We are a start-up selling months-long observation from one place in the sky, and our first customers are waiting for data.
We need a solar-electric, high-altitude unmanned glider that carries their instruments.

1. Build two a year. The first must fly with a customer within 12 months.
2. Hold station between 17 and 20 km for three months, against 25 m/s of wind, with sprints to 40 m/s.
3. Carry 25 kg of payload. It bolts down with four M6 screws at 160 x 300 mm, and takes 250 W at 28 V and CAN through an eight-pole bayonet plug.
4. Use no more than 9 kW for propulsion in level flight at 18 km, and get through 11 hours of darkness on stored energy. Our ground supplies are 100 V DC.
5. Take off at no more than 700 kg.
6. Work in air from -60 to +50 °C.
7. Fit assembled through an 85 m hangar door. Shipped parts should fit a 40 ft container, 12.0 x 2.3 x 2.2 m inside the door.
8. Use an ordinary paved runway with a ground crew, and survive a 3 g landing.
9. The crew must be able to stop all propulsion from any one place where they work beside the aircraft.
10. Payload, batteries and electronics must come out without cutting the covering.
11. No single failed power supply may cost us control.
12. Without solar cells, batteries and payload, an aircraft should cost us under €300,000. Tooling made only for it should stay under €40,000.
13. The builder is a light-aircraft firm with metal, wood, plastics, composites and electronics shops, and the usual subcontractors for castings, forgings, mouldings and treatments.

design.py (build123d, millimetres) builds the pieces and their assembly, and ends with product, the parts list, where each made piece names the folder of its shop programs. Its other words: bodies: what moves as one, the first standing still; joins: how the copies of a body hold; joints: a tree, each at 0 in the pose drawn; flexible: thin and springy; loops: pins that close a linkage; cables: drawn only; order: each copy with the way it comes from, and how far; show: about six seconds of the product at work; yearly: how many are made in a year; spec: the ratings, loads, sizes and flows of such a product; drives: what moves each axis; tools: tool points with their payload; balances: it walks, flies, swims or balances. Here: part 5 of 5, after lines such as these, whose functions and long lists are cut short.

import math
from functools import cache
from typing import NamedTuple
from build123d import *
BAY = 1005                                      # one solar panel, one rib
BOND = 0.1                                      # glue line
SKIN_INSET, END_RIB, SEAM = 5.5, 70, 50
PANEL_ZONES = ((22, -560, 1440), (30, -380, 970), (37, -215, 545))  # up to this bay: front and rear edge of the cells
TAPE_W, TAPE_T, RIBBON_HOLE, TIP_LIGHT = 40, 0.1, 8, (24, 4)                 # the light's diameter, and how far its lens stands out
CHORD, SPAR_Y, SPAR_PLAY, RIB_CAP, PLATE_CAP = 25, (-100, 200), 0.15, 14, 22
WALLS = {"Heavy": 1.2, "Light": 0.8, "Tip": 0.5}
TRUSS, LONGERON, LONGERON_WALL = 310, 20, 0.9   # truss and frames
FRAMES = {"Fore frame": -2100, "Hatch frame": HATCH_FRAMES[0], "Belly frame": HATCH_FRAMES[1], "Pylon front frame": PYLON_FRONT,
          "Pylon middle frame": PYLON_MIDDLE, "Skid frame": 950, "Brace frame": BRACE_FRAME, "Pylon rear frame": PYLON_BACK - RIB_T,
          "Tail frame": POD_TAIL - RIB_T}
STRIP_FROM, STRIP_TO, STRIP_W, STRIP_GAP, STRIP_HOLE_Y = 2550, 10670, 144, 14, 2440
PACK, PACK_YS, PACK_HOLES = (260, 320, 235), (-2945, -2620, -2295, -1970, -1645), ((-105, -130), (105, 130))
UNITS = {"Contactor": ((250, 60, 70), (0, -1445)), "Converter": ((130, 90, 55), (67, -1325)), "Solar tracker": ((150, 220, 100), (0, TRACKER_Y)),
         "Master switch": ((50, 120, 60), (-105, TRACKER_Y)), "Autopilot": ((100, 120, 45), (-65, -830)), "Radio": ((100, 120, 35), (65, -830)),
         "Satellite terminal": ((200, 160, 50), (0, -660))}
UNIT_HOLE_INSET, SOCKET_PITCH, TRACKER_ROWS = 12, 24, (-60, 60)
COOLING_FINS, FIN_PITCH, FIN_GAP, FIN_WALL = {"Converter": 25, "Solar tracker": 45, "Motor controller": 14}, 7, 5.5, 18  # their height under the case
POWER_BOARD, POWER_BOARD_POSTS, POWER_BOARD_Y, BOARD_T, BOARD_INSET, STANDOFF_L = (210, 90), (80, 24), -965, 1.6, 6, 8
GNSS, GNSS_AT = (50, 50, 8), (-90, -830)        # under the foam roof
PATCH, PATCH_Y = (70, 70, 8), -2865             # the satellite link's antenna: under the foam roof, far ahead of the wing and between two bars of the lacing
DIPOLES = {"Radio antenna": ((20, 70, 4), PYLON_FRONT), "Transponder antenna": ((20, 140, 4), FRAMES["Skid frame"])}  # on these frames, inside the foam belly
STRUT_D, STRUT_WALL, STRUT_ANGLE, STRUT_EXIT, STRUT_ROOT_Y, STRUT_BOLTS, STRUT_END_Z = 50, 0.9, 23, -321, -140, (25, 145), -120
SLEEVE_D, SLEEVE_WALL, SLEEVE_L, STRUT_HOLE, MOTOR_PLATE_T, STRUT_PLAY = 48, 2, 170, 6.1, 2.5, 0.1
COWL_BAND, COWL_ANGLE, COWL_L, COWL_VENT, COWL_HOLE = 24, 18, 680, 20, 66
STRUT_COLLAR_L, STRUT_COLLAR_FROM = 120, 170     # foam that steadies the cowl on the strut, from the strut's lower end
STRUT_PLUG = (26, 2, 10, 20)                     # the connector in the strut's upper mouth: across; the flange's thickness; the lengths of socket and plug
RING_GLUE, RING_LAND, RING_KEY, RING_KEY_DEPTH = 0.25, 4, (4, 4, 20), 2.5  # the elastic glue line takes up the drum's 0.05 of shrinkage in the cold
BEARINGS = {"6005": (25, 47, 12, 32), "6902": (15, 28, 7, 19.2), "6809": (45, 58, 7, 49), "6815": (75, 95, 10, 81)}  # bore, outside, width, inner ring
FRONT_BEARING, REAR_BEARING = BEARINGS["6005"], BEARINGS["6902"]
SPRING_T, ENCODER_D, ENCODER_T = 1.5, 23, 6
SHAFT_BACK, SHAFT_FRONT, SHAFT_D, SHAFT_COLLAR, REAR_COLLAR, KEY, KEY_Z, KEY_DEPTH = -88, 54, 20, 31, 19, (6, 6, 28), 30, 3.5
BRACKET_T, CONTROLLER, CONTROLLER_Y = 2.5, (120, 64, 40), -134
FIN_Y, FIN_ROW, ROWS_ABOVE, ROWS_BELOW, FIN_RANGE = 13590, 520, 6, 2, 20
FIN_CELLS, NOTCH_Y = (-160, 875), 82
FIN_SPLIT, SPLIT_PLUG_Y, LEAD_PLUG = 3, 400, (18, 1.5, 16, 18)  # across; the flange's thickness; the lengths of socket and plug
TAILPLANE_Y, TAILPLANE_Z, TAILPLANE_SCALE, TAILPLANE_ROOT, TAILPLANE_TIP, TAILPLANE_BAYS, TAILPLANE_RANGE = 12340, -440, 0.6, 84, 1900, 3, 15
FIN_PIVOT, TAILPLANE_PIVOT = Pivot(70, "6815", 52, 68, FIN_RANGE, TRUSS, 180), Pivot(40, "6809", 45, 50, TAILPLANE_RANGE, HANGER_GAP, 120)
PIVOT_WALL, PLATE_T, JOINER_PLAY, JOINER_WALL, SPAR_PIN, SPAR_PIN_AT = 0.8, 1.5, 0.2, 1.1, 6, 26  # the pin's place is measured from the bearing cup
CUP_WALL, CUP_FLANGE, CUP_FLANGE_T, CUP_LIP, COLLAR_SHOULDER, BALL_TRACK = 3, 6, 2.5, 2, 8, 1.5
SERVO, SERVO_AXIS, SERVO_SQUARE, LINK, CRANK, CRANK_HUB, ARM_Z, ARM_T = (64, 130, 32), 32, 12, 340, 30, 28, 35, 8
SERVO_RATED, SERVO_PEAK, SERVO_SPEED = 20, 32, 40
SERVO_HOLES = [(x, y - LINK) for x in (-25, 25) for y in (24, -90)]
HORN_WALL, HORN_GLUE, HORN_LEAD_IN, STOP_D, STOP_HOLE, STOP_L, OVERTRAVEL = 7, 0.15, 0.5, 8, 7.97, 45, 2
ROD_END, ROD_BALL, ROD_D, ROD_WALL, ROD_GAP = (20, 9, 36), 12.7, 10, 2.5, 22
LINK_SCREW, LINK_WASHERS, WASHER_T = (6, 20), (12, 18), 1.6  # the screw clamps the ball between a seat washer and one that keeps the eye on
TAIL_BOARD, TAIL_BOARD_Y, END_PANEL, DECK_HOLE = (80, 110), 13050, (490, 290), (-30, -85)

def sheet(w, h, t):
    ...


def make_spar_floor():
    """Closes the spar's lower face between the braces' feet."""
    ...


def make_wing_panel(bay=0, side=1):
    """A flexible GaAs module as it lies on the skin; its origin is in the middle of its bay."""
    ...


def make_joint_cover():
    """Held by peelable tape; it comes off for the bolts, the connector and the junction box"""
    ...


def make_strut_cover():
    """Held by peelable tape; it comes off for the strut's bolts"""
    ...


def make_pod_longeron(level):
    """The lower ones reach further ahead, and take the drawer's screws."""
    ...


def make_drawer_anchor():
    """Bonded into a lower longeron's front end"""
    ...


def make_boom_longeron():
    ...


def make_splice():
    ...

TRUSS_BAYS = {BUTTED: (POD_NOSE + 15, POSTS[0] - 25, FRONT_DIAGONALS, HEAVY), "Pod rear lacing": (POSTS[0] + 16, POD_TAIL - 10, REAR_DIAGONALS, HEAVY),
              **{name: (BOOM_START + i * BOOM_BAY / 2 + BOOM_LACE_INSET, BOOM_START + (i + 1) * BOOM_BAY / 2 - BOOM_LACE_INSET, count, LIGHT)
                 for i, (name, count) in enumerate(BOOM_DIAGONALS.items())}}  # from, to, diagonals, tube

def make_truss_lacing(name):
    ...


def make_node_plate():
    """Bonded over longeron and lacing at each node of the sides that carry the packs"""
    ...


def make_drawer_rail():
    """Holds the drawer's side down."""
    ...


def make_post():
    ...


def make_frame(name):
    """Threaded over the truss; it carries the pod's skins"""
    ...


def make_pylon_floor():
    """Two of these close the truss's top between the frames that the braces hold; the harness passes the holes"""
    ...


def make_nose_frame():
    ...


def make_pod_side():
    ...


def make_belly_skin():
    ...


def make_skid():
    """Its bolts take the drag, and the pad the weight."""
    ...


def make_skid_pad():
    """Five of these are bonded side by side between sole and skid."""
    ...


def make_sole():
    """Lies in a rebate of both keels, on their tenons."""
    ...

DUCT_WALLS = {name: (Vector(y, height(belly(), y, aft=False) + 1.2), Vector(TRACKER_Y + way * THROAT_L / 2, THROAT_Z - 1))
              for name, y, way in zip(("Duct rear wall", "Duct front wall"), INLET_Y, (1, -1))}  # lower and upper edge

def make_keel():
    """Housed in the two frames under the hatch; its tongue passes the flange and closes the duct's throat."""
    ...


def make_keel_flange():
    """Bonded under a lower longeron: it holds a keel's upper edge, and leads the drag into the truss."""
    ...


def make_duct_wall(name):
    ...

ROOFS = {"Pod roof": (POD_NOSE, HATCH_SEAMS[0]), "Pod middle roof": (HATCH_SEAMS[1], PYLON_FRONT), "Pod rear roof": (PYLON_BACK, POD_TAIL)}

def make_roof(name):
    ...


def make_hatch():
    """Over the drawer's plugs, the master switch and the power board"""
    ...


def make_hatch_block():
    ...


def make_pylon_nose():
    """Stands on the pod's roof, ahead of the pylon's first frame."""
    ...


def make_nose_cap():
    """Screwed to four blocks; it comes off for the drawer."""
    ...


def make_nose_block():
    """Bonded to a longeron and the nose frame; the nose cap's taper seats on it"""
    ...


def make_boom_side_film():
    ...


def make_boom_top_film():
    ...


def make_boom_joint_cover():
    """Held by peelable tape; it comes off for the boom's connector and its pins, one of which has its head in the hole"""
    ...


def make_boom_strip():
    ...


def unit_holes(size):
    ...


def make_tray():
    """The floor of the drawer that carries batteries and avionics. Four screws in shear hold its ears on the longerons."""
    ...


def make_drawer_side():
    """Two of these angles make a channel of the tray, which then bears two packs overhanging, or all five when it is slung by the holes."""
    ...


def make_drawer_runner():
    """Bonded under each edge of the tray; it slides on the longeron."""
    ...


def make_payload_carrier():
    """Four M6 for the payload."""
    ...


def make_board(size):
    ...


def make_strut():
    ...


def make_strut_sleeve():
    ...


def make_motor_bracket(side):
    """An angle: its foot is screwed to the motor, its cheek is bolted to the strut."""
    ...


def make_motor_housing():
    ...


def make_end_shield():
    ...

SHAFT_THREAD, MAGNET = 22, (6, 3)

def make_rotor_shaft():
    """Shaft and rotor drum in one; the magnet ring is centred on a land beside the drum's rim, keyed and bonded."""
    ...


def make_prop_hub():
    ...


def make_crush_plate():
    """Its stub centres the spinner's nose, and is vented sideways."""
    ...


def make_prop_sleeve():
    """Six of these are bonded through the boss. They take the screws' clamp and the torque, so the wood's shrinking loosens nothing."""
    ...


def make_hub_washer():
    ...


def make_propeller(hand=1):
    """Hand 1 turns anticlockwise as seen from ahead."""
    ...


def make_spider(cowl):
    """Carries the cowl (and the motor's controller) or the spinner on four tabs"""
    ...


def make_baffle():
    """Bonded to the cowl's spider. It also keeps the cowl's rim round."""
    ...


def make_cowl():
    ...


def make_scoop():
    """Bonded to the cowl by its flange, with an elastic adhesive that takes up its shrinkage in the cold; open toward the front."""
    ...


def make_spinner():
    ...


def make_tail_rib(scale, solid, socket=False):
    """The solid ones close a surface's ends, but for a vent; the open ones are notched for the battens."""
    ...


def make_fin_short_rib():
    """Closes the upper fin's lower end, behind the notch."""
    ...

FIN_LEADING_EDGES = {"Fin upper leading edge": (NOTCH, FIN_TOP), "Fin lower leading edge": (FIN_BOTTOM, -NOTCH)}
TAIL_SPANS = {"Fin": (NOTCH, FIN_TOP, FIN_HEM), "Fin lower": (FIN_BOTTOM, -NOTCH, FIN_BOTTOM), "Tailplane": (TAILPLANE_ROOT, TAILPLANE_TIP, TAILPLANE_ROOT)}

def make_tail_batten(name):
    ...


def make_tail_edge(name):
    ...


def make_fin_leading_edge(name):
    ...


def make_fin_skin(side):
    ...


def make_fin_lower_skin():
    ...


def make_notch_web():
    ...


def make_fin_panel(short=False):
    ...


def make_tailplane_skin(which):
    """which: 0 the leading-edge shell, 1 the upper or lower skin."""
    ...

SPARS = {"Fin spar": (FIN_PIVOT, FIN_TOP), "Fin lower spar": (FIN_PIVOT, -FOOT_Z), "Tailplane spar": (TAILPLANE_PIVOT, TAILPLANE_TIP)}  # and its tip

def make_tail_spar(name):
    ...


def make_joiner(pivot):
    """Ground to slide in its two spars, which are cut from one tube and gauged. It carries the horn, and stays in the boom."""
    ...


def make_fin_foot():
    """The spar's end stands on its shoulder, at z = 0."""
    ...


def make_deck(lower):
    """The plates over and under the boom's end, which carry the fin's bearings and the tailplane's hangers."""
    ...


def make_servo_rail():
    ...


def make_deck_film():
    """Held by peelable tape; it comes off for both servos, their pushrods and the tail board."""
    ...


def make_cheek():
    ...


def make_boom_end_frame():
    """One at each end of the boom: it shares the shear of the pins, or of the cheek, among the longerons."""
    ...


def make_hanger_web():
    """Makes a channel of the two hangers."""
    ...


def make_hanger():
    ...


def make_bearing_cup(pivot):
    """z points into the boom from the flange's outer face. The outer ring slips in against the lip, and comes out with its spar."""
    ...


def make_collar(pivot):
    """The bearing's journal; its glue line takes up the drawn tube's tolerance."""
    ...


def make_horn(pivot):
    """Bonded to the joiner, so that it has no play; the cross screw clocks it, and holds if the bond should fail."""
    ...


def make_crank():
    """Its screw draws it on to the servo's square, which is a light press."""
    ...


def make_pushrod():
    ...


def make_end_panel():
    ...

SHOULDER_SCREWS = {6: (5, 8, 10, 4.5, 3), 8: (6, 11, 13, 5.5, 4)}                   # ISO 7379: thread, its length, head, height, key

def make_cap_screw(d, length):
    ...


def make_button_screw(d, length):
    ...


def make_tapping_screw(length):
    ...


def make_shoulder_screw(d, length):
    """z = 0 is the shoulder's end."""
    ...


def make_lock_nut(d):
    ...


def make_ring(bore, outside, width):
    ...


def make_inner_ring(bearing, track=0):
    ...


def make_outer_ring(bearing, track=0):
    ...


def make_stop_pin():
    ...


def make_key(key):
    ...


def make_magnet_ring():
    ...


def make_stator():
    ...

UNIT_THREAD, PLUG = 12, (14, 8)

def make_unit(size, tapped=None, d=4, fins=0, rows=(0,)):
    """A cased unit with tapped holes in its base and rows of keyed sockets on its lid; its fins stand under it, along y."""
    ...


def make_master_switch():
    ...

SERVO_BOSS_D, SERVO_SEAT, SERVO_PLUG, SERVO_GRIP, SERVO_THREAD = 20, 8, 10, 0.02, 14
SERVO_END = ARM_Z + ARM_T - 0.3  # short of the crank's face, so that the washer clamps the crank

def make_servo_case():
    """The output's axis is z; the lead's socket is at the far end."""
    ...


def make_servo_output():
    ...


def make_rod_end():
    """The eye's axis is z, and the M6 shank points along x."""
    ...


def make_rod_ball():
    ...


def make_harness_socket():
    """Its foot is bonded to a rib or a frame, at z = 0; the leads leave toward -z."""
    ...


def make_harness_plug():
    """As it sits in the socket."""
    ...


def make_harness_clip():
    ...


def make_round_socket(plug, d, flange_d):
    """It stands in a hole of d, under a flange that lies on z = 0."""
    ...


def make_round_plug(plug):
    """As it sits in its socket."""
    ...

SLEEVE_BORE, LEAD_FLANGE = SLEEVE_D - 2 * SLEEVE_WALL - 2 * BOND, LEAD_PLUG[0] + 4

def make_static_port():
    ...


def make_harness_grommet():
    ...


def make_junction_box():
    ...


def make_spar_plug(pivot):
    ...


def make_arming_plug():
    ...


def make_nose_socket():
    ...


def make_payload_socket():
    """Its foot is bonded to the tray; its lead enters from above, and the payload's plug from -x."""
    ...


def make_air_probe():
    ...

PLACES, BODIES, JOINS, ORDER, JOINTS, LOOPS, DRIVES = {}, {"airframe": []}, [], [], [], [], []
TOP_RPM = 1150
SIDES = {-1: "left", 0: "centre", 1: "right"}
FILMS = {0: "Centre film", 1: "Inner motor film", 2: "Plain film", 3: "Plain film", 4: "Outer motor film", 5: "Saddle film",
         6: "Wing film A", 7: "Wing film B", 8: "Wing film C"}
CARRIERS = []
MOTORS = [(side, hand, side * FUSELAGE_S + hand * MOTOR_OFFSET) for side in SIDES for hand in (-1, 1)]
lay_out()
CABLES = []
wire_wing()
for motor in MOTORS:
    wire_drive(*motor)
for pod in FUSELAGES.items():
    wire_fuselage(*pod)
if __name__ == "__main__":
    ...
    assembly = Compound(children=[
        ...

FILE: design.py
        *[at * make_wing_panel(26, -1) for at in PLACES["Wing panel 27 left"]],  # Wing panel 27 left
        *[at * make_wing_panel(26, 1) for at in PLACES["Wing panel 27 right"]],  # Wing panel 27 right
        *[at * make_wing_panel(27, -1) for at in PLACES["Wing panel 28 left"]],  # Wing panel 28 left
        *[at * make_wing_panel(27, 1) for at in PLACES["Wing panel 28 right"]],  # Wing panel 28 right
        *[at * make_wing_panel(28, -1) for at in PLACES["Wing panel 29 left"]],  # Wing panel 29 left
        *[at * make_wing_panel(28, 1) for at in PLACES["Wing panel 29 right"]],  # Wing panel 29 right
        *[at * make_wing_panel(29, -1) for at in PLACES["Wing panel 30 left"]],  # Wing panel 30 left
        *[at * make_wing_panel(29, 1) for at in PLACES["Wing panel 30 right"]],  # Wing panel 30 right
        *[at * make_wing_panel(30, -1) for at in PLACES["Wing panel 31 left"]],  # Wing panel 31 left
        *[at * make_wing_panel(30, 1) for at in PLACES["Wing panel 31 right"]],  # Wing panel 31 right
        *[at * make_wing_panel(31, -1) for at in PLACES["Wing panel 32 left"]],  # Wing panel 32 left
        *[at * make_wing_panel(31, 1) for at in PLACES["Wing panel 32 right"]],  # Wing panel 32 right
        *[at * make_wing_panel(32, -1) for at in PLACES["Wing panel 33 left"]],  # Wing panel 33 left
        *[at * make_wing_panel(32, 1) for at in PLACES["Wing panel 33 right"]],  # Wing panel 33 right
        *[at * make_wing_panel(33, -1) for at in PLACES["Wing panel 34 left"]],  # Wing panel 34 left
        *[at * make_wing_panel(33, 1) for at in PLACES["Wing panel 34 right"]],  # Wing panel 34 right
        *[at * make_wing_panel(34, -1) for at in PLACES["Wing panel 35 left"]],  # Wing panel 35 left
        *[at * make_wing_panel(34, 1) for at in PLACES["Wing panel 35 right"]],  # Wing panel 35 right
        *[at * make_wing_panel(35, -1) for at in PLACES["Wing panel 36 left"]],  # Wing panel 36 left
        *[at * make_wing_panel(35, 1) for at in PLACES["Wing panel 36 right"]],  # Wing panel 36 right
        *[at * make_wing_panel(36, -1) for at in PLACES["Wing panel 37 left"]],  # Wing panel 37 left
        *[at * make_wing_panel(36, 1) for at in PLACES["Wing panel 37 right"]],  # Wing panel 37 right
        *[at * make_pod_longeron(1) for at in PLACES["Pod longeron"]],  # Pod longeron
        *[at * make_pod_longeron(-1) for at in PLACES["Pod lower longeron"]],  # Pod lower longeron
        *[at * make_boom_longeron() for at in PLACES["Boom longeron"]],  # Boom longeron
        *[at * make_splice() for at in PLACES["Splice"]],  # Splice
        *[at * make_truss_lacing("Pod front lacing") for at in PLACES["Pod front lacing"]],  # Pod front lacing
        *[at * make_truss_lacing("Pod rear lacing") for at in PLACES["Pod rear lacing"]],  # Pod rear lacing
        *[at * make_truss_lacing("Boom lacing") for at in PLACES["Boom lacing"]],  # Boom lacing
        *[at * make_truss_lacing("Boom middle lacing") for at in PLACES["Boom middle lacing"]],  # Boom middle lacing
        *[at * make_truss_lacing("Boom rear lacing") for at in PLACES["Boom rear lacing"]],  # Boom rear lacing
        *[at * make_truss_lacing("Tail lacing") for at in PLACES["Tail lacing"]],  # Tail lacing
        *[at * make_node_plate() for at in PLACES["Node plate"]],  # Node plate
        *[at * make_drawer_rail() for at in PLACES["Drawer rail"]],  # Drawer rail
        *[at * make_drawer_side() for at in PLACES["Drawer side"]],  # Drawer side
        *[at * make_drawer_runner() for at in PLACES["Drawer runner"]],  # Drawer runner
        *[at * make_drawer_anchor() for at in PLACES["Drawer anchor"]],  # Drawer anchor
        *[at * make_hatch_block() for at in PLACES["Hatch block"]],  # Hatch block
        *[at * make_roof("Pod roof") for at in PLACES["Pod roof"]],  # Pod roof
        *[at * make_roof("Pod middle roof") for at in PLACES["Pod middle roof"]],  # Pod middle roof
        *[at * make_roof("Pod rear roof") for at in PLACES["Pod rear roof"]],  # Pod rear roof
        *[at * make_post() for at in PLACES["Post"]],  # Post
        *[at * make_nose_frame() for at in PLACES["Nose frame"]],  # Nose frame
        *[at * make_frame("Fore frame") for at in PLACES["Fore frame"]],  # Fore frame
        *[at * make_frame("Hatch frame") for at in PLACES["Hatch frame"]],  # Hatch frame
        *[at * make_frame("Belly frame") for at in PLACES["Belly frame"]],  # Belly frame
        *[at * make_frame("Skid frame") for at in PLACES["Skid frame"]],  # Skid frame
        *[at * make_frame("Brace frame") for at in PLACES["Brace frame"]],  # Brace frame
        *[at * make_frame("Pylon front frame") for at in PLACES["Pylon front frame"]],  # Pylon front frame
        *[at * make_frame("Pylon middle frame") for at in PLACES["Pylon middle frame"]],  # Pylon middle frame
        *[at * make_frame("Pylon rear frame") for at in PLACES["Pylon rear frame"]],  # Pylon rear frame
        *[at * make_frame("Tail frame") for at in PLACES["Tail frame"]],  # Tail frame
        *[at * make_pod_side() for at in PLACES["Pod side"]],  # Pod side
        *[at * make_spar_floor() for at in PLACES["Spar floor"]],  # Spar floor
        *[at * make_pylon_floor() for at in PLACES["Pylon floor"]],  # Pylon floor
        *[at * make_joint_cover() for at in PLACES["Joint cover"]],  # Joint cover
        *[at * make_strut_cover() for at in PLACES["Strut cover"]],  # Strut cover
        *[at * make_boom_joint_cover() for at in PLACES["Boom joint cover"]],  # Boom joint cover
        *[at * make_hatch() for at in PLACES["Hatch"]],  # Hatch
        *[at * make_boom_end_frame() for at in PLACES["Boom end frame"]],  # Boom end frame
        *[at * make_servo_rail() for at in PLACES["Servo rail"]],  # Servo rail
        *[at * make_hanger_web() for at in PLACES["Hanger web"]],  # Hanger web
        *[at * make_skid() for at in PLACES["Skid"]],  # Skid
        *[at * make_keel() for at in PLACES["Keel"]],  # Keel
        *[at * make_keel_flange() for at in PLACES["Keel flange"]],  # Keel flange
        *[at * make_sole() for at in PLACES["Sole"]],  # Sole
        *[at * make_skid_pad() for at in PLACES["Skid pad"]],  # Skid pad
        *[at * make_duct_wall("Duct front wall") for at in PLACES["Duct front wall"]],  # Duct front wall
        *[at * make_duct_wall("Duct rear wall") for at in PLACES["Duct rear wall"]],  # Duct rear wall
        *[at * make_boom_side_film() for at in PLACES["Boom side film"]],  # Boom side film
        *[at * make_boom_top_film() for at in PLACES["Boom top film"]],  # Boom top film
        *[at * make_notch_web() for at in PLACES["Notch web"]],  # Notch web
        *[at * make_deck_film() for at in PLACES["Deck film"]],  # Deck film
        *[at * make_hanger() for at in PLACES["Hanger"]],  # Hanger
        *[at * make_crush_plate() for at in PLACES["Crush plate"]],  # Crush plate
        *[at * make_prop_sleeve() for at in PLACES["Propeller sleeve"]],  # Propeller sleeve
        *[at * make_hub_washer() for at in PLACES["Hub washer"]],  # Hub washer
        *[at * make_belly_skin() for at in PLACES["Belly skin"]],  # Belly skin
        *[at * make_pylon_nose() for at in PLACES["Pylon nose"]],  # Pylon nose

        *[at * make_nose_cap() for at in PLACES["Nose cap"]],  # Nose cap
        *[at * make_nose_block() for at in PLACES["Nose block"]],  # Nose block
        *[at * make_tray() for at in PLACES["Tray"]],  # Tray
        *[at * make_payload_carrier() for at in PLACES["Payload carrier"]],  # Payload carrier
        *[at * make_strut() for at in PLACES["Strut"]],  # Strut
        *[at * make_strut_sleeve() for at in PLACES["Strut sleeve"]],  # Strut sleeve
        *[at * make_ring(STRUT_D + BOND, COWL_HOLE, STRUT_COLLAR_L) for at in PLACES["Strut collar"]],  # Strut collar
        *[at * make_motor_housing() for at in PLACES["Motor housing"]],  # Motor housing
        *[at * make_end_shield() for at in PLACES["End shield"]],  # End shield
        *[at * make_rotor_shaft() for at in PLACES["Rotor shaft"]],  # Rotor shaft
        *[at * make_cowl() for at in PLACES["Cowl"]],  # Cowl
        *[at * make_scoop() for at in PLACES["Scoop"]],  # Scoop
        *[at * make_baffle() for at in PLACES["Baffle"]],  # Baffle
        *[at * make_spinner() for at in PLACES["Spinner"]],  # Spinner
        *[at * make_bearing_cup(TAILPLANE_PIVOT) for at in PLACES["Bearing cup"]],  # Bearing cup
        *[at * make_bearing_cup(FIN_PIVOT) for at in PLACES["Fin bearing cup"]],  # Fin bearing cup
        *[at * make_collar(TAILPLANE_PIVOT) for at in PLACES["Collar"]],  # Collar
        *[at * make_collar(FIN_PIVOT) for at in PLACES["Fin collar"]],  # Fin collar
        *[at * make_horn(TAILPLANE_PIVOT) for at in PLACES["Horn"]],  # Horn
        *[at * make_horn(FIN_PIVOT) for at in PLACES["Fin horn"]],  # Fin horn
        *[at * make_crank() for at in PLACES["Crank"]],  # Crank
        *[at * make_pushrod() for at in PLACES["Pushrod"]],  # Pushrod
        *[at * make_motor_bracket(-1) for at in PLACES["Motor bracket left"]],  # Motor bracket left
        *[at * make_motor_bracket(1) for at in PLACES["Motor bracket right"]],  # Motor bracket right
        *[at * make_prop_hub() for at in PLACES["Propeller hub"]],  # Propeller hub
        *[at * make_propeller(-1) for at in PLACES["Propeller left"]],  # Propeller left
        *[at * make_propeller(1) for at in PLACES["Propeller right"]],  # Propeller right
        *[at * make_spider(True) for at in PLACES["Cowl spider"]],  # Cowl spider
        *[at * make_spider(False) for at in PLACES["Spinner spider"]],  # Spinner spider
        *[at * make_board(POWER_BOARD) for at in PLACES["Power board"]],  # Power board
        *[at * make_board(TAIL_BOARD) for at in PLACES["Tail board"]],  # Tail board
        *[at * make_deck(True) for at in PLACES["Lower deck"]],  # Lower deck
        *[at * make_deck(False) for at in PLACES["Upper deck"]],  # Upper deck
        *[at * make_cheek() for at in PLACES["Tail cheek"]],  # Tail cheek
        *[at * make_tail_spar("Fin spar") for at in PLACES["Fin spar"]],  # Fin spar
        *[at * make_tail_spar("Fin lower spar") for at in PLACES["Fin lower spar"]],  # Fin lower spar
        *[at * make_joiner(FIN_PIVOT) for at in PLACES["Fin joiner"]],  # Fin joiner
        *[at * make_fin_foot() for at in PLACES["Fin foot"]],  # Fin foot
        *[at * make_tail_spar("Tailplane spar") for at in PLACES["Tailplane spar"]],  # Tailplane spar
        *[at * make_joiner(TAILPLANE_PIVOT) for at in PLACES["Tailplane joiner"]],  # Tailplane joiner
        *[at * make_tail_batten("Fin") for at in PLACES["Fin batten"]],  # Fin batten
        *[at * make_tail_batten("Fin lower") for at in PLACES["Fin lower batten"]],  # Fin lower batten
        *[at * make_tail_batten("Tailplane") for at in PLACES["Tailplane batten"]],  # Tailplane batten
        *[at * make_tail_edge("Fin") for at in PLACES["Fin trailing edge"]],  # Fin trailing edge
        *[at * make_tail_edge("Fin lower") for at in PLACES["Fin lower trailing edge"]],  # Fin lower trailing edge
        *[at * make_tail_edge("Tailplane") for at in PLACES["Tailplane trailing edge"]],  # Tailplane trailing edge
        *[at * make_tail_rib(1, False) for at in PLACES["Fin rib"]],  # Fin rib
        *[at * make_tail_rib(1, True) for at in PLACES["Fin end rib"]],  # Fin end rib
        *[at * make_tail_rib(1, True, socket=True) for at in PLACES["Fin socket rib"]],  # Fin socket rib
        *[at * make_fin_short_rib() for at in PLACES["Fin short rib"]],  # Fin short rib
        *[at * make_tail_rib(TAILPLANE_SCALE, False) for at in PLACES["Tailplane rib"]],  # Tailplane rib
        *[at * make_tail_rib(TAILPLANE_SCALE, True) for at in PLACES["Tailplane end rib"]],  # Tailplane end rib
        *[at * make_fin_leading_edge("Fin upper leading edge") for at in PLACES["Fin upper leading edge"]],  # Fin upper leading edge
        *[at * make_fin_leading_edge("Fin lower leading edge") for at in PLACES["Fin lower leading edge"]],  # Fin lower leading edge
        *[at * make_fin_skin(1) for at in PLACES["Fin skin left"]],  # Fin skin left
        *[at * make_fin_skin(-1) for at in PLACES["Fin skin right"]],  # Fin skin right
        *[at * make_fin_lower_skin() for at in PLACES["Fin lower skin"]],  # Fin lower skin
        *[at * make_tailplane_skin(0) for at in PLACES["Tailplane leading edge"]],  # Tailplane leading edge
        *[at * make_tailplane_skin(1) for at in PLACES["Tailplane skin"]],  # Tailplane skin
        *[at * make_fin_panel() for at in PLACES["Fin panel"]],  # Fin panel
        *[at * make_fin_panel(True) for at in PLACES["Fin short panel"]],  # Fin short panel
        *[at * make_boom_strip() for at in PLACES["Boom strip"]],  # Boom strip
        *[at * make_end_panel() for at in PLACES["End panel"]],  # End panel
        *[at * make_unit(PACK, PACK_HOLES, 6) for at in PLACES["Battery pack"]],  # Battery pack
        *[at * make_unit(UNITS["Contactor"][0]) for at in PLACES["Contactor"]],  # Contactor
        *[at * make_unit(UNITS["Converter"][0], fins=COOLING_FINS["Converter"]) for at in PLACES["Converter"]],  # Converter
        *[at * make_unit(UNITS["Solar tracker"][0], fins=COOLING_FINS["Solar tracker"], rows=TRACKER_ROWS) for at in PLACES["Solar tracker"]],  # Solar tracker
        *[at * make_master_switch() for at in PLACES["Master switch"]],  # Master switch
        *[at * make_unit(UNITS["Autopilot"][0]) for at in PLACES["Autopilot"]],  # Autopilot
        *[at * make_unit(UNITS["Radio"][0]) for at in PLACES["Radio"]],  # Radio
        *[at * make_unit(UNITS["Satellite terminal"][0]) for at in PLACES["Satellite terminal"]],  # Satellite terminal
        *[at * make_arming_plug() for at in PLACES["Arming plug"]],  # Arming plug
        *[at * make_air_probe() for at in PLACES["Air probe"]],  # Air probe
        *[at * make_static_port() for at in PLACES["Static port"]],  # Static port
        *[at * make_nose_socket() for at in PLACES["Nose socket"]],  # Nose socket
        *[at * make_payload_socket() for at in PLACES["Payload socket"]],  # Payload socket
        *[at * sheet(*GNSS) for at in PLACES["GNSS antenna"]],  # GNSS antenna
        *[at * sheet(*PATCH) for at in PLACES["Satellite antenna"]],  # Satellite antenna
        *[at * sheet(*DIPOLES["Radio antenna"][0]) for at in PLACES["Radio antenna"]],  # Radio antenna
        *[at * sheet(*DIPOLES["Transponder antenna"][0]) for at in PLACES["Transponder antenna"]],  # Transponder antenna
        *[at * make_unit(CONTROLLER, fins=COOLING_FINS["Motor controller"]) for at in PLACES["Motor controller"]],  # Motor controller
        *[at * make_stator() for at in PLACES["Motor stator"]],  # Motor stator
        *[at * make_magnet_ring() for at in PLACES["Motor rotor"]],  # Motor rotor
        *[at * make_ring(0, ENCODER_D - BOND, ENCODER_T) for at in PLACES["Motor encoder"]],  # Motor encoder
        *[at * make_ring(0, *MAGNET) for at in PLACES["Encoder magnet"]],  # Encoder magnet
        *[at * make_ring(ENCODER_D, REAR_BEARING[1] - 0.4, SPRING_T) for at in PLACES["Wave spring"]],  # Wave spring
        *[at * make_key(KEY) for at in PLACES["Key"]],  # Key
        *[at * make_key(RING_KEY) for at in PLACES["Rotor key"]],  # Rotor key
        *[at * make_junction_box() for at in PLACES["Junction box"]],  # Junction box
        *[at * make_harness_socket() for at in PLACES["Harness socket"]],  # Harness socket
        *[at * make_harness_plug() for at in PLACES["Harness plug"]],  # Harness plug
        *[at * make_harness_clip() for at in PLACES["Harness clip"]],  # Harness clip
        *[at * make_round_socket(STRUT_PLUG, SLEEVE_BORE, SLEEVE_D) for at in PLACES["Strut socket"]],  # Strut socket
        *[at * make_round_plug(STRUT_PLUG) for at in PLACES["Strut plug"]],  # Strut plug
        *[at * make_round_socket(LEAD_PLUG, LEAD_PLUG[0], LEAD_FLANGE) for at in PLACES["Fin socket"]],  # Fin socket
        *[at * make_round_plug(LEAD_PLUG) for at in PLACES["Fin lead plug"]],  # Fin lead plug
        *[at * make_harness_grommet() for at in PLACES["Harness grommet"]],  # Harness grommet
        *[at * make_spar_plug(TAILPLANE_PIVOT) for at in PLACES["Spar plug"]],  # Spar plug
        *[at * make_spar_plug(FIN_PIVOT) for at in PLACES["Fin plug"]],  # Fin plug
        *[at * make_inner_ring(FRONT_BEARING) for at in PLACES["Bearing 6005 inner ring"]],  # Bearing 6005 inner ring
        *[at * make_outer_ring(FRONT_BEARING) for at in PLACES["Bearing 6005 outer ring"]],  # Bearing 6005 outer ring
        *[at * make_inner_ring(REAR_BEARING) for at in PLACES["Bearing 6902 inner ring"]],  # Bearing 6902 inner ring
        *[at * make_outer_ring(REAR_BEARING) for at in PLACES["Bearing 6902 outer ring"]],  # Bearing 6902 outer ring
        *[at * make_inner_ring(BEARINGS["6809"], BALL_TRACK) for at in PLACES["Bearing 6809 inner ring"]],  # Bearing 6809 inner ring
        *[at * make_inner_ring(BEARINGS["6815"], BALL_TRACK) for at in PLACES["Bearing 6815 inner ring"]],  # Bearing 6815 inner ring
        *[at * make_outer_ring(BEARINGS["6809"], BALL_TRACK) for at in PLACES["Bearing 6809 outer ring"]],  # Bearing 6809 outer ring
        *[at * make_outer_ring(BEARINGS["6815"], BALL_TRACK) for at in PLACES["Bearing 6815 outer ring"]],  # Bearing 6815 outer ring
        *[at * make_servo_case() for at in PLACES["Servo case"]],  # Servo case
        *[at * make_servo_output() for at in PLACES["Servo output"]],  # Servo output
        *[at * make_rod_end() for at in PLACES["Rod end"]],  # Rod end
        *[at * make_rod_ball() for at in PLACES["Rod end ball"]],  # Rod end ball
        *[at * make_shoulder_screw(SPAR_PIN, TAILPLANE_PIVOT.spar) for at in PLACES["Shoulder screw 6x40"]],  # Shoulder screw 6x40
        *[at * make_shoulder_screw(SPAR_PIN, FIN_PIVOT.spar) for at in PLACES["Shoulder screw 6x70"]],  # Shoulder screw 6x70
        *[at * make_shoulder_screw(6, LONGERON) for at in PLACES["Shoulder screw 6x20"]],  # Shoulder screw 6x20
        *[at * make_shoulder_screw(8, CHORD) for at in PLACES["Shoulder screw 8x25"]],  # Shoulder screw 8x25
        *[at * make_stop_pin() for at in PLACES["Stop pin"]],  # Stop pin
        *[at * make_ring(5.3, 15, 1.2) for at in PLACES["Washer M5"]],  # Washer M5
        *[at * make_ring(6.4, LINK_WASHERS[0], WASHER_T) for at in PLACES["Washer M6"]],  # Washer M6
        *[at * make_ring(6.4, LINK_WASHERS[1], WASHER_T) for at in PLACES["Large washer M6"]],  # Large washer M6
        *[at * make_ring(3, 4.2, STANDOFF_L) for at in PLACES["Standoff M3x8"]],  # Standoff M3x8
        *[at * make_cap_screw(3, 6) for at in PLACES["Screw M3x6, thread lock"]],  # Screw M3x6, thread lock
        *[at * make_cap_screw(4, 14) for at in PLACES["Screw M4x14, thread lock"]],  # Screw M4x14, thread lock
        *[at * make_cap_screw(4, 60) for at in PLACES["Screw M4x60"]],  # Screw M4x60
        *[at * make_cap_screw(4, 90) for at in PLACES["Screw M4x90"]],  # Screw M4x90
        *[at * make_cap_screw(5, 10) for at in PLACES["Screw M5x10, thread lock"]],  # Screw M5x10, thread lock
        *[at * make_cap_screw(5, 12) for at in PLACES["Screw M5x12, thread lock"]],  # Screw M5x12, thread lock
        *[at * make_cap_screw(5, 110) for at in PLACES["Screw M5x110, thread lock"]],  # Screw M5x110, thread lock
        *[at * make_cap_screw(6, 16) for at in PLACES["Screw M6x16, nylon patch"]],  # Screw M6x16, nylon patch
        *[at * make_cap_screw(*LINK_SCREW) for at in PLACES["Screw M6x20, thread lock"]],  # Screw M6x20, thread lock
        *[at * make_cap_screw(6, 65) for at in PLACES["Screw M6x65"]],  # Screw M6x65
        *[at * make_cap_screw(8, 25) for at in PLACES["Screw M8x25, thread lock"]],  # Screw M8x25, thread lock
        *[at * make_button_screw(4, 10) for at in PLACES["Button screw M4x10, thread lock"]],  # Button screw M4x10, thread lock
        *[at * make_button_screw(6, 8) for at in PLACES["Button screw M6x8, thread lock"]],  # Button screw M6x8, thread lock
        *[at * make_button_screw(8, 20) for at in PLACES["Button screw M8x20, thread lock"]],  # Button screw M8x20, thread lock
        *[at * make_button_screw(6, 12) for at in PLACES["Button screw M6x12, nylon patch"]],  # Button screw M6x12, nylon patch
        *[at * make_button_screw(6, 25) for at in PLACES["Button screw M6x25"]],  # Button screw M6x25
        *[at * make_tapping_screw(6.5) for at in PLACES["Tapping screw 2.9x6.5"]],  # Tapping screw 2.9x6.5
        *[at * make_tapping_screw(9.5) for at in PLACES["Tapping screw 2.9x9.5"]],  # Tapping screw 2.9x9.5
        *[at * make_lock_nut(4) for at in PLACES["Lock nut M4"]],  # Lock nut M4
        *[at * make_lock_nut(5) for at in PLACES["Lock nut M5"]],  # Lock nut M5
        *[at * make_lock_nut(6) for at in PLACES["Lock nut M6"]],  # Lock nut M6
    ])


def made(names, material, finish):
    """Every piece whose name begins with one of these."""
    return {name: {"folder": name.lower().replace(" ", "_"), "material": material, "finish": finish} for name in PLACES if name.startswith(names)}


def cells(names, area):
    """Thin-film modules weigh 280 g a square metre."""
    return {name: {"bought": "flexible thin-film GaAs solar module, 25%", "finish": "#252b33 plastic", "material": "PET", "grams": round(area(name) * 280e-6)}
            for name in PLACES if name.startswith(names)}


def wing_panel_area(name):
    bay = int(name.split()[2]) - 1 if name != "Wing panel" else 0
    return (BAY - SEAM) * next(rear - front for last, front, rear in PANEL_ZONES if bay < last) * 1.03


def tapped(points, d, pitch, z0=0, z1=UNIT_THREAD):
    return [{"male": False, "d": d, "pitch": pitch, "from": [x, y, z0], "to": [x, y, z1]} for x, y in points]


def unit(what, grams, size, finish="black plastic"):
    return {"bought": what, "grams": grams, "finish": finish, "material": "aluminium 6061-T6", "threads": tapped(unit_holes(size), 4, 0.7)}


def shoulder_screw(d, length, grams):
    thread, tip = SHOULDER_SCREWS[d][:2]
    return {"bought": f"shoulder screw ISO 7379 {d} x {length}, M{thread}, 12.9, zinc flake", "grams": grams, "finish": "zinc steel", "material": "alloy steel 42CrMo4",
            "threads": [{"male": True, "d": thread, "pitch": {5: 0.8, 6: 1}[thread], "from": [0, 0, 0], "to": [0, 0, -tip]}]}


MOTOR = "frameless brushless motor 160 x 45, 100 V, 1200 rpm, 3 kW, 25 N m lasting, 40 N m peak, with Hall sensors and thermistor"
SERVO_NAME = f"brushless servo actuator 28 V, {SERVO_RATED} N m lasting, {SERVO_PEAK} N m peak, gearbox 300:1, absolute encoder, heater"
ROD_END_NAME = "rod end M6, bore 6, PTFE lined, thread lock"
PROPELLERS = {f"propeller {number}": hand for number, (_, hand, _) in enumerate(MOTORS, 1)}


def flight(seconds, pitch, roll, yaw, turns):
    """The tailplanes together pitch the aircraft, the outer ones opposed roll it, the fins turn it."""
    move = {f"{name} tailplane": pitch + side * roll for side, name in SIDES.items()} | {f"{name} fin": yaw for name in SIDES.values()}
    return {"move": move | {name: 360 * turns * hand for name, hand in PROPELLERS.items()}, "seconds": seconds, "steady": True}


product = {
    "name": "Odysseus solar high-altitude unmanned aircraft",
    "yearly": 2,
    "pieces": {
        **made(("Lower chord", "Upper chord", "Light upper chord", "Pod upper chord", "Pod longeron", "Pod lower longeron", "Boom longeron", "Splice", *SPARS,
                "Strut sleeve", "Pushrod", "Drawer rail", "Servo rail"), "aluminium 7075-T6", "black paint"),
        **made(("Spar lacing", "Spar web", "Light spar", "Front brace", "Rear brace", *TRUSS_BAYS), "aluminium 6061-T6", "black paint"),
        **made((*(f"{tube} {end} lug" for tube in (*WALLS, "Boom") for end in ("fork", "tongue")), "Post", "Motor plate", "Taper motor plate", "Saddle", "Node plate", "Drawer anchor",
                "Rotor shaft", "Propeller hub", "Propeller sleeve", "Hub washer", "Crush plate", "Horn", "Fin horn", "Crank", "Lower deck", "Upper deck", "Payload carrier",
                "Fin joiner", "Tailplane joiner"),
               "aluminium 7075-T6", "aluminium"),
        **made(("Motor housing", "End shield", "Bearing cup", "Fin bearing cup", "Collar", "Fin collar", "Drawer side"), "aluminium 6061-T6", "aluminium"),
        **made(("Cowl", "Spinner"), "aluminium 3003-H14", "white paint"),
        **made(("Tray", "Saddle shim", "Motor bracket", "Cowl spider", "Spinner spider", "Baffle"), "aluminium 5052-H32", "aluminium"),
        **made(("Rib", "Pod rib", "Spar floor", "Brace gusset", "Pylon floor", "Keel", "Fin rib", "Tailplane rib", "Nose frame", "Boom end frame", *FRAMES), "plywood", "plywood"),
        **made(("Batten", "Taper batten", *(f"{name} batten" for name in TAIL_SPANS)), "spruce", "spruce"),
        **made(("Trailing edge", "Taper trailing edge", *(f"{name} trailing edge" for name in TAIL_SPANS)), "spruce", "white paint"),
        **made(("Fin end rib", "Fin socket rib", "Fin short rib", "Tailplane end rib", "Sole", "Pylon rear frame", "Tail frame", "Tail cheek"), "plywood", "white paint"),
        **made(("Leading edge", "Top skin", "Tip cap", "Pod side", *ROOFS, "Belly skin", *DUCT_WALLS, "Notch web", "Fin skin", "Fin lower skin", *FIN_LEADING_EDGES,
                "Tailplane leading edge", "Tailplane skin"), "foam", "white plastic"),
        **made((*FILMS.values(), "Boom side film", "Boom top film", "Deck film", "Joint cover", "Strut cover", "Boom joint cover", "Drawer runner"), "PET", "white plastic"),
        **made("Pylon nose", "foam", "white plastic"),
        **made("Nose cap", "PC", "white paint"),
        **made(("Propeller left", "Propeller right"), "spruce", "white paint"),
        **made(("Power board", "Tail board"), "FR4", "green plastic"),
        "Strut": {"folder": "strut", "material": "aluminium 7075-T6", "finish": "white paint"},
        "Hanger": {"folder": "hanger", "material": "aluminium 7075-T6", "finish": "dark grey paint"},
        "Hatch": {"folder": "hatch", "material": "plywood", "finish": "white paint"},
        "Skid": {"folder": "skid", "material": "PET", "finish": "white plastic"},
        "Skid pad": {"folder": "skid_pad", "material": "foam", "finish": "white plastic"},
        "Fin foot": {"folder": "fin_foot", "material": "HDPE", "finish": "black plastic"},
        "Scoop": {"folder": "scoop", "material": "PA12", "finish": "white plastic"},
        **made("Hanger web", "plywood", "dark grey paint"),
        **made(("Nose block", "Hatch block"), "ABS", "white plastic"),
        **cells("Wing panel", wing_panel_area),
        **cells("Fin panel", lambda _: (FIN_ROW - SEAM) * (FIN_CELLS[1] - FIN_CELLS[0])),
        **cells("Fin short panel", lambda _: (FIN_ROW - SEAM) * (FIN_CELLS[1] - NOTCH_Y)),
        **cells("Boom strip", lambda _: STRIP_W * (STRIP_TO - STRIP_FROM)),
        **cells("End panel", lambda _: END_PANEL[0] * END_PANEL[1]),
        **{name: {"bought": f"peelable PVF gap-sealing tape {TAPE_W} wide", "grams": 14, "finish": "white plastic", "material": "PET", "flexible": True}
           for name in PLACES if name.startswith("Joint tape")},
        # Silicon-anode pouch cells of 400 Wh/kg, as sold for such aircraft. Nine tenths of the 110.6 kWh are used. With payload, avionics and heaters (9.6 kW)
        "Battery pack": {"bought": "lithium-polymer battery pack 100 V 79 Ah, 7900 Wh, insulated, with heater, fuse, thermistor and protection board with CAN", "grams": 22500,
                         "finish": "dark grey plastic", "material": "PC", "threads": tapped(PACK_HOLES, 6, 1)},
        "Contactor": unit("sealed DC contactor 150 A, 28 V coil, with precharge, bus terminals, four 40 A fuses behind it and two of 10 A ahead of it", 700, UNITS["Contactor"][0]),
        "Master switch": unit("battery master switch, rotary, two poles, 150 V DC 150 A, lockable", 250, UNITS["Master switch"][0], "red plastic"),
        "Converter": unit("DC-DC converter 100 V to 28 V, 600 W, with ORing output and heat sink", 700, UNITS["Converter"][0], "aluminium"),
        "Solar tracker": unit("solar power-point tracker, 8 inputs with blocking diodes and isolator, 100 V 12 kW, CAN, with heat sink", 3000, UNITS["Solar tracker"][0], "aluminium"),
        "Autopilot": unit("autopilot 28 V 8 W with inertial unit, satellite navigation, air data and two CAN buses", 450, UNITS["Autopilot"][0], "red paint"),
        "Radio": unit("line-of-sight radio and transponder 28 V 25 W", 400, UNITS["Radio"][0]),
        "Satellite terminal": unit("satellite terminal 28 V 30 W for a remote antenna", 1200, UNITS["Satellite terminal"][0], "light grey plastic"),
        "Motor controller": unit("brushless motor controller 100 V 50 A, CAN, with 28 V enable input and heat sink", 450, CONTROLLER),
        "Arming plug": {"bought": "arming plug and socket, two poles, 28 V 5 A", "grams": 20, "finish": "red plastic", "material": "PA6"},
        "Air probe": {"bought": "heated pitot probe 28 V 15 W", "grams": 25, "finish": "stainless steel", "material": "stainless steel 304"},
        "Static port": {"bought": "flush static pressure port with hose barb", "grams": 4, "finish": "aluminium", "material": "aluminium 6061-T6"},
        "Nose socket": {"bought": "bulkhead connector, four poles of 28 V 5 A and an air port", "grams": 25, "finish": "black plastic", "material": "PBT-GF30"},
        "Payload socket": {"bought": "keyed bayonet socket on a bonding foot, 28 V, eight poles of 5 A", "grams": 20, "finish": "black plastic", "material": "PBT-GF30"},
        "GNSS antenna": {"bought": "active GNSS patch antenna", "grams": 30, "finish": "white plastic", "material": "PC"},
        "Satellite antenna": {"bought": "L-band satellite patch antenna", "grams": 60, "finish": "white plastic", "material": "PC"},
        "Radio antenna": {"bought": "printed dipole antenna 2.4 GHz", "grams": 8, "finish": "black plastic", "material": "FR4"},
        "Transponder antenna": {"bought": "printed dipole antenna 1090 MHz", "grams": 15, "finish": "black plastic", "material": "FR4"},
        # The aircraft's own left is +x
        **{f"Tip light {SIDES[side]}": {"bought": f"LED position light, {colour}, with white strobe, 28 V 6 W", "grams": 20, "finish": "clear", "material": "PC"}
           for side, colour in ((-1, "green"), (1, "red"))},
        "Strut collar": {"bought": "sponge rubber tube, bore 50, wall 8", "grams": 15, "finish": "white plastic", "material": "foam"},
        "Motor stator": {"bought": MOTOR, "grams": 2350, "finish": "copper", "material": "electrical steel M270-35A"},
        "Motor rotor": {"bought": MOTOR, "grams": 840, "finish": "blackened steel", "material": "mild steel S235"},
        "Motor encoder": {"bought": "on-axis magnetic encoder 12 bit, 5 V", "grams": 5, "finish": "black plastic", "material": "PBT-GF30"},
        "Encoder magnet": {"bought": "MAGNET 6x3"},
        "Wave spring": {"bought": "wave spring for a bearing of 28, free height 3, 60 N at 1.5", "grams": 1, "finish": "stainless steel", "material": "stainless spring steel 301"},
        "Key": {"bought": "parallel key DIN 6885 A 6x6x28", "grams": 8, "finish": "steel", "material": "steel C45"},
        "Rotor key": {"bought": "parallel key DIN 6885 A 4x4x20", "grams": 2.4, "finish": "steel", "material": "steel C45"},
        "Junction box": {"bought": "solar junction box with feed-through terminals and blocking diode, 150 V 100 A", "grams": 50, "finish": "black plastic", "material": "PC"},
        "Harness grommet": {"bought": "oval cable grommet 76 x 22", "grams": 3, "finish": "black plastic", "material": "PA6"},
        "Harness clip": {"bought": "oval harness clip 76 x 22 on a bonding foot", "grams": 3, "finish": "black plastic", "material": "PA6"},
        **{name: {"bought": f"keyed connector pair, {what}", "grams": grams, "finish": "black plastic", "material": "PBT-GF30"}
           for names, what, grams in ((("Harness socket", "Harness plug"), "latching, 150 V, two poles of 100 A, four of 50 A and twelve of 15 A", 45),
                                      (("Strut socket", "Strut plug"), "bayonet, 150 V, two poles of 50 A and four of 5 A", 30),
                                      (("Fin socket", "Fin lead plug"), "push-pull, 150 V, four poles of 15 A", 6)) for name in names},
        "Spar plug": {"bought": "flush tube plug for 40 x 0.8", "grams": 2.5, "finish": "white plastic", "material": "PA6"},
        "Fin plug": {"bought": "flush tube plug for 70 x 0.8", "grams": 6, "finish": "white plastic", "material": "PA6"},
        **{f"Bearing {size} {ring} ring": {"bought": f"BEARING {size}"} for size in ("6005", "6902") for ring in ("inner", "outer")},
        **{f"Bearing {size} {ring} ring": {"bought": "ball bearing {}-2Z C4, {} x {} x {}, low-temperature grease".format(size, *BEARINGS[size]), "grams": grams,
                                          "finish": "steel", "material": "bearing steel 100Cr6"}
           for size, masses in (("6809", (16, 24)), ("6815", (60, 90))) for ring, grams in zip(("inner", "outer"), masses)},
        "Servo case": {"bought": SERVO_NAME, "grams": 850, "finish": "black plastic", "material": "aluminium 6061-T6", "threads": tapped([(x, y + LINK) for x, y in SERVO_HOLES], 4, 0.7)},
        "Servo output": {"bought": SERVO_NAME, "grams": 30, "finish": "steel", "material": "alloy steel 42CrMo4", "threads": tapped([(0, 0)], 5, 0.8, SERVO_END, SERVO_END - SERVO_THREAD)},
        "Rod end ball": {"bought": ROD_END_NAME, "grams": 5, "finish": "stainless steel", "material": "stainless steel 420"},
        "Rod end": {"bought": ROD_END_NAME, "grams": 13, "finish": "stainless steel", "material": "stainless steel 304",
                    "threads": [{"male": True, "d": 6, "pitch": 1, "from": [ROD_END[0] / 2 + 4, 0, 0], "to": [ROD_END[2], 0, 0]}]},
        "Shoulder screw 6x20": shoulder_screw(6, LONGERON, 8),
        "Shoulder screw 6x40": shoulder_screw(SPAR_PIN, TAILPLANE_PIVOT.spar, 12),
        "Shoulder screw 6x70": shoulder_screw(SPAR_PIN, FIN_PIVOT.spar, 19),
        "Shoulder screw 8x25": shoulder_screw(8, CHORD, 17),
        "Stop pin": {"bought": f"hardened dowel pin ISO 8734 {STOP_D} x {STOP_L}", "grams": 18, "finish": "steel", "material": "stainless steel 420"},
        "Washer M5": {"bought": "washer DIN 9021 M5", "grams": 1.5, "finish": "stainless steel", "material": "stainless steel 304"},
        "Washer M6": {"bought": "ISO7089 M6"},
        "Large washer M6": {"bought": "washer DIN 9021 M6", "grams": 2.8, "finish": "stainless steel", "material": "stainless steel 304"},
        "Standoff M3x8": {"bought": "STANDOFF M3x8"},
        **{name: {"bought": f"{standard} {name.split(',')[0].split()[-1]}"} for name in PLACES
           for start, standard in (("Screw M", "ISO4762"), ("Button screw", "ISO7380"), ("Tapping screw", "TAPPING"), ("Lock nut", "ISO10511")) if name.startswith(start)},
    },
    "bodies": BODIES,
    "joins": JOINS,
    "joints": JOINTS,
    "loops": LOOPS,
    "drives": DRIVES,
    "cables": CABLES,
    "tools": [{"on": name, "at": at, "payload_kg": 25} for name, at in CARRIERS],
    "balances": True,
    "order": ORDER,
    "show": [flight(1.5, 12, 0, 0, 2), flight(1.5, 0, 12, FIN_RANGE, 4), flight(2, 0, -12, -FIN_RANGE, 7), flight(1, 0, 0, 0, 8)],
    "spec": {"grams": 700000, "size": [74000, None, None], "volts": 100, "watts": 9000, "run_hours": 11, "celsius": [-60, 50], "rpm": TOP_RPM,
             "hot": {f"{name}-{i + 1}": celsius for name, celsius in (("Battery pack", 25), ("Air probe", 50)) for i in range(len(PLACES[name]))}},
}
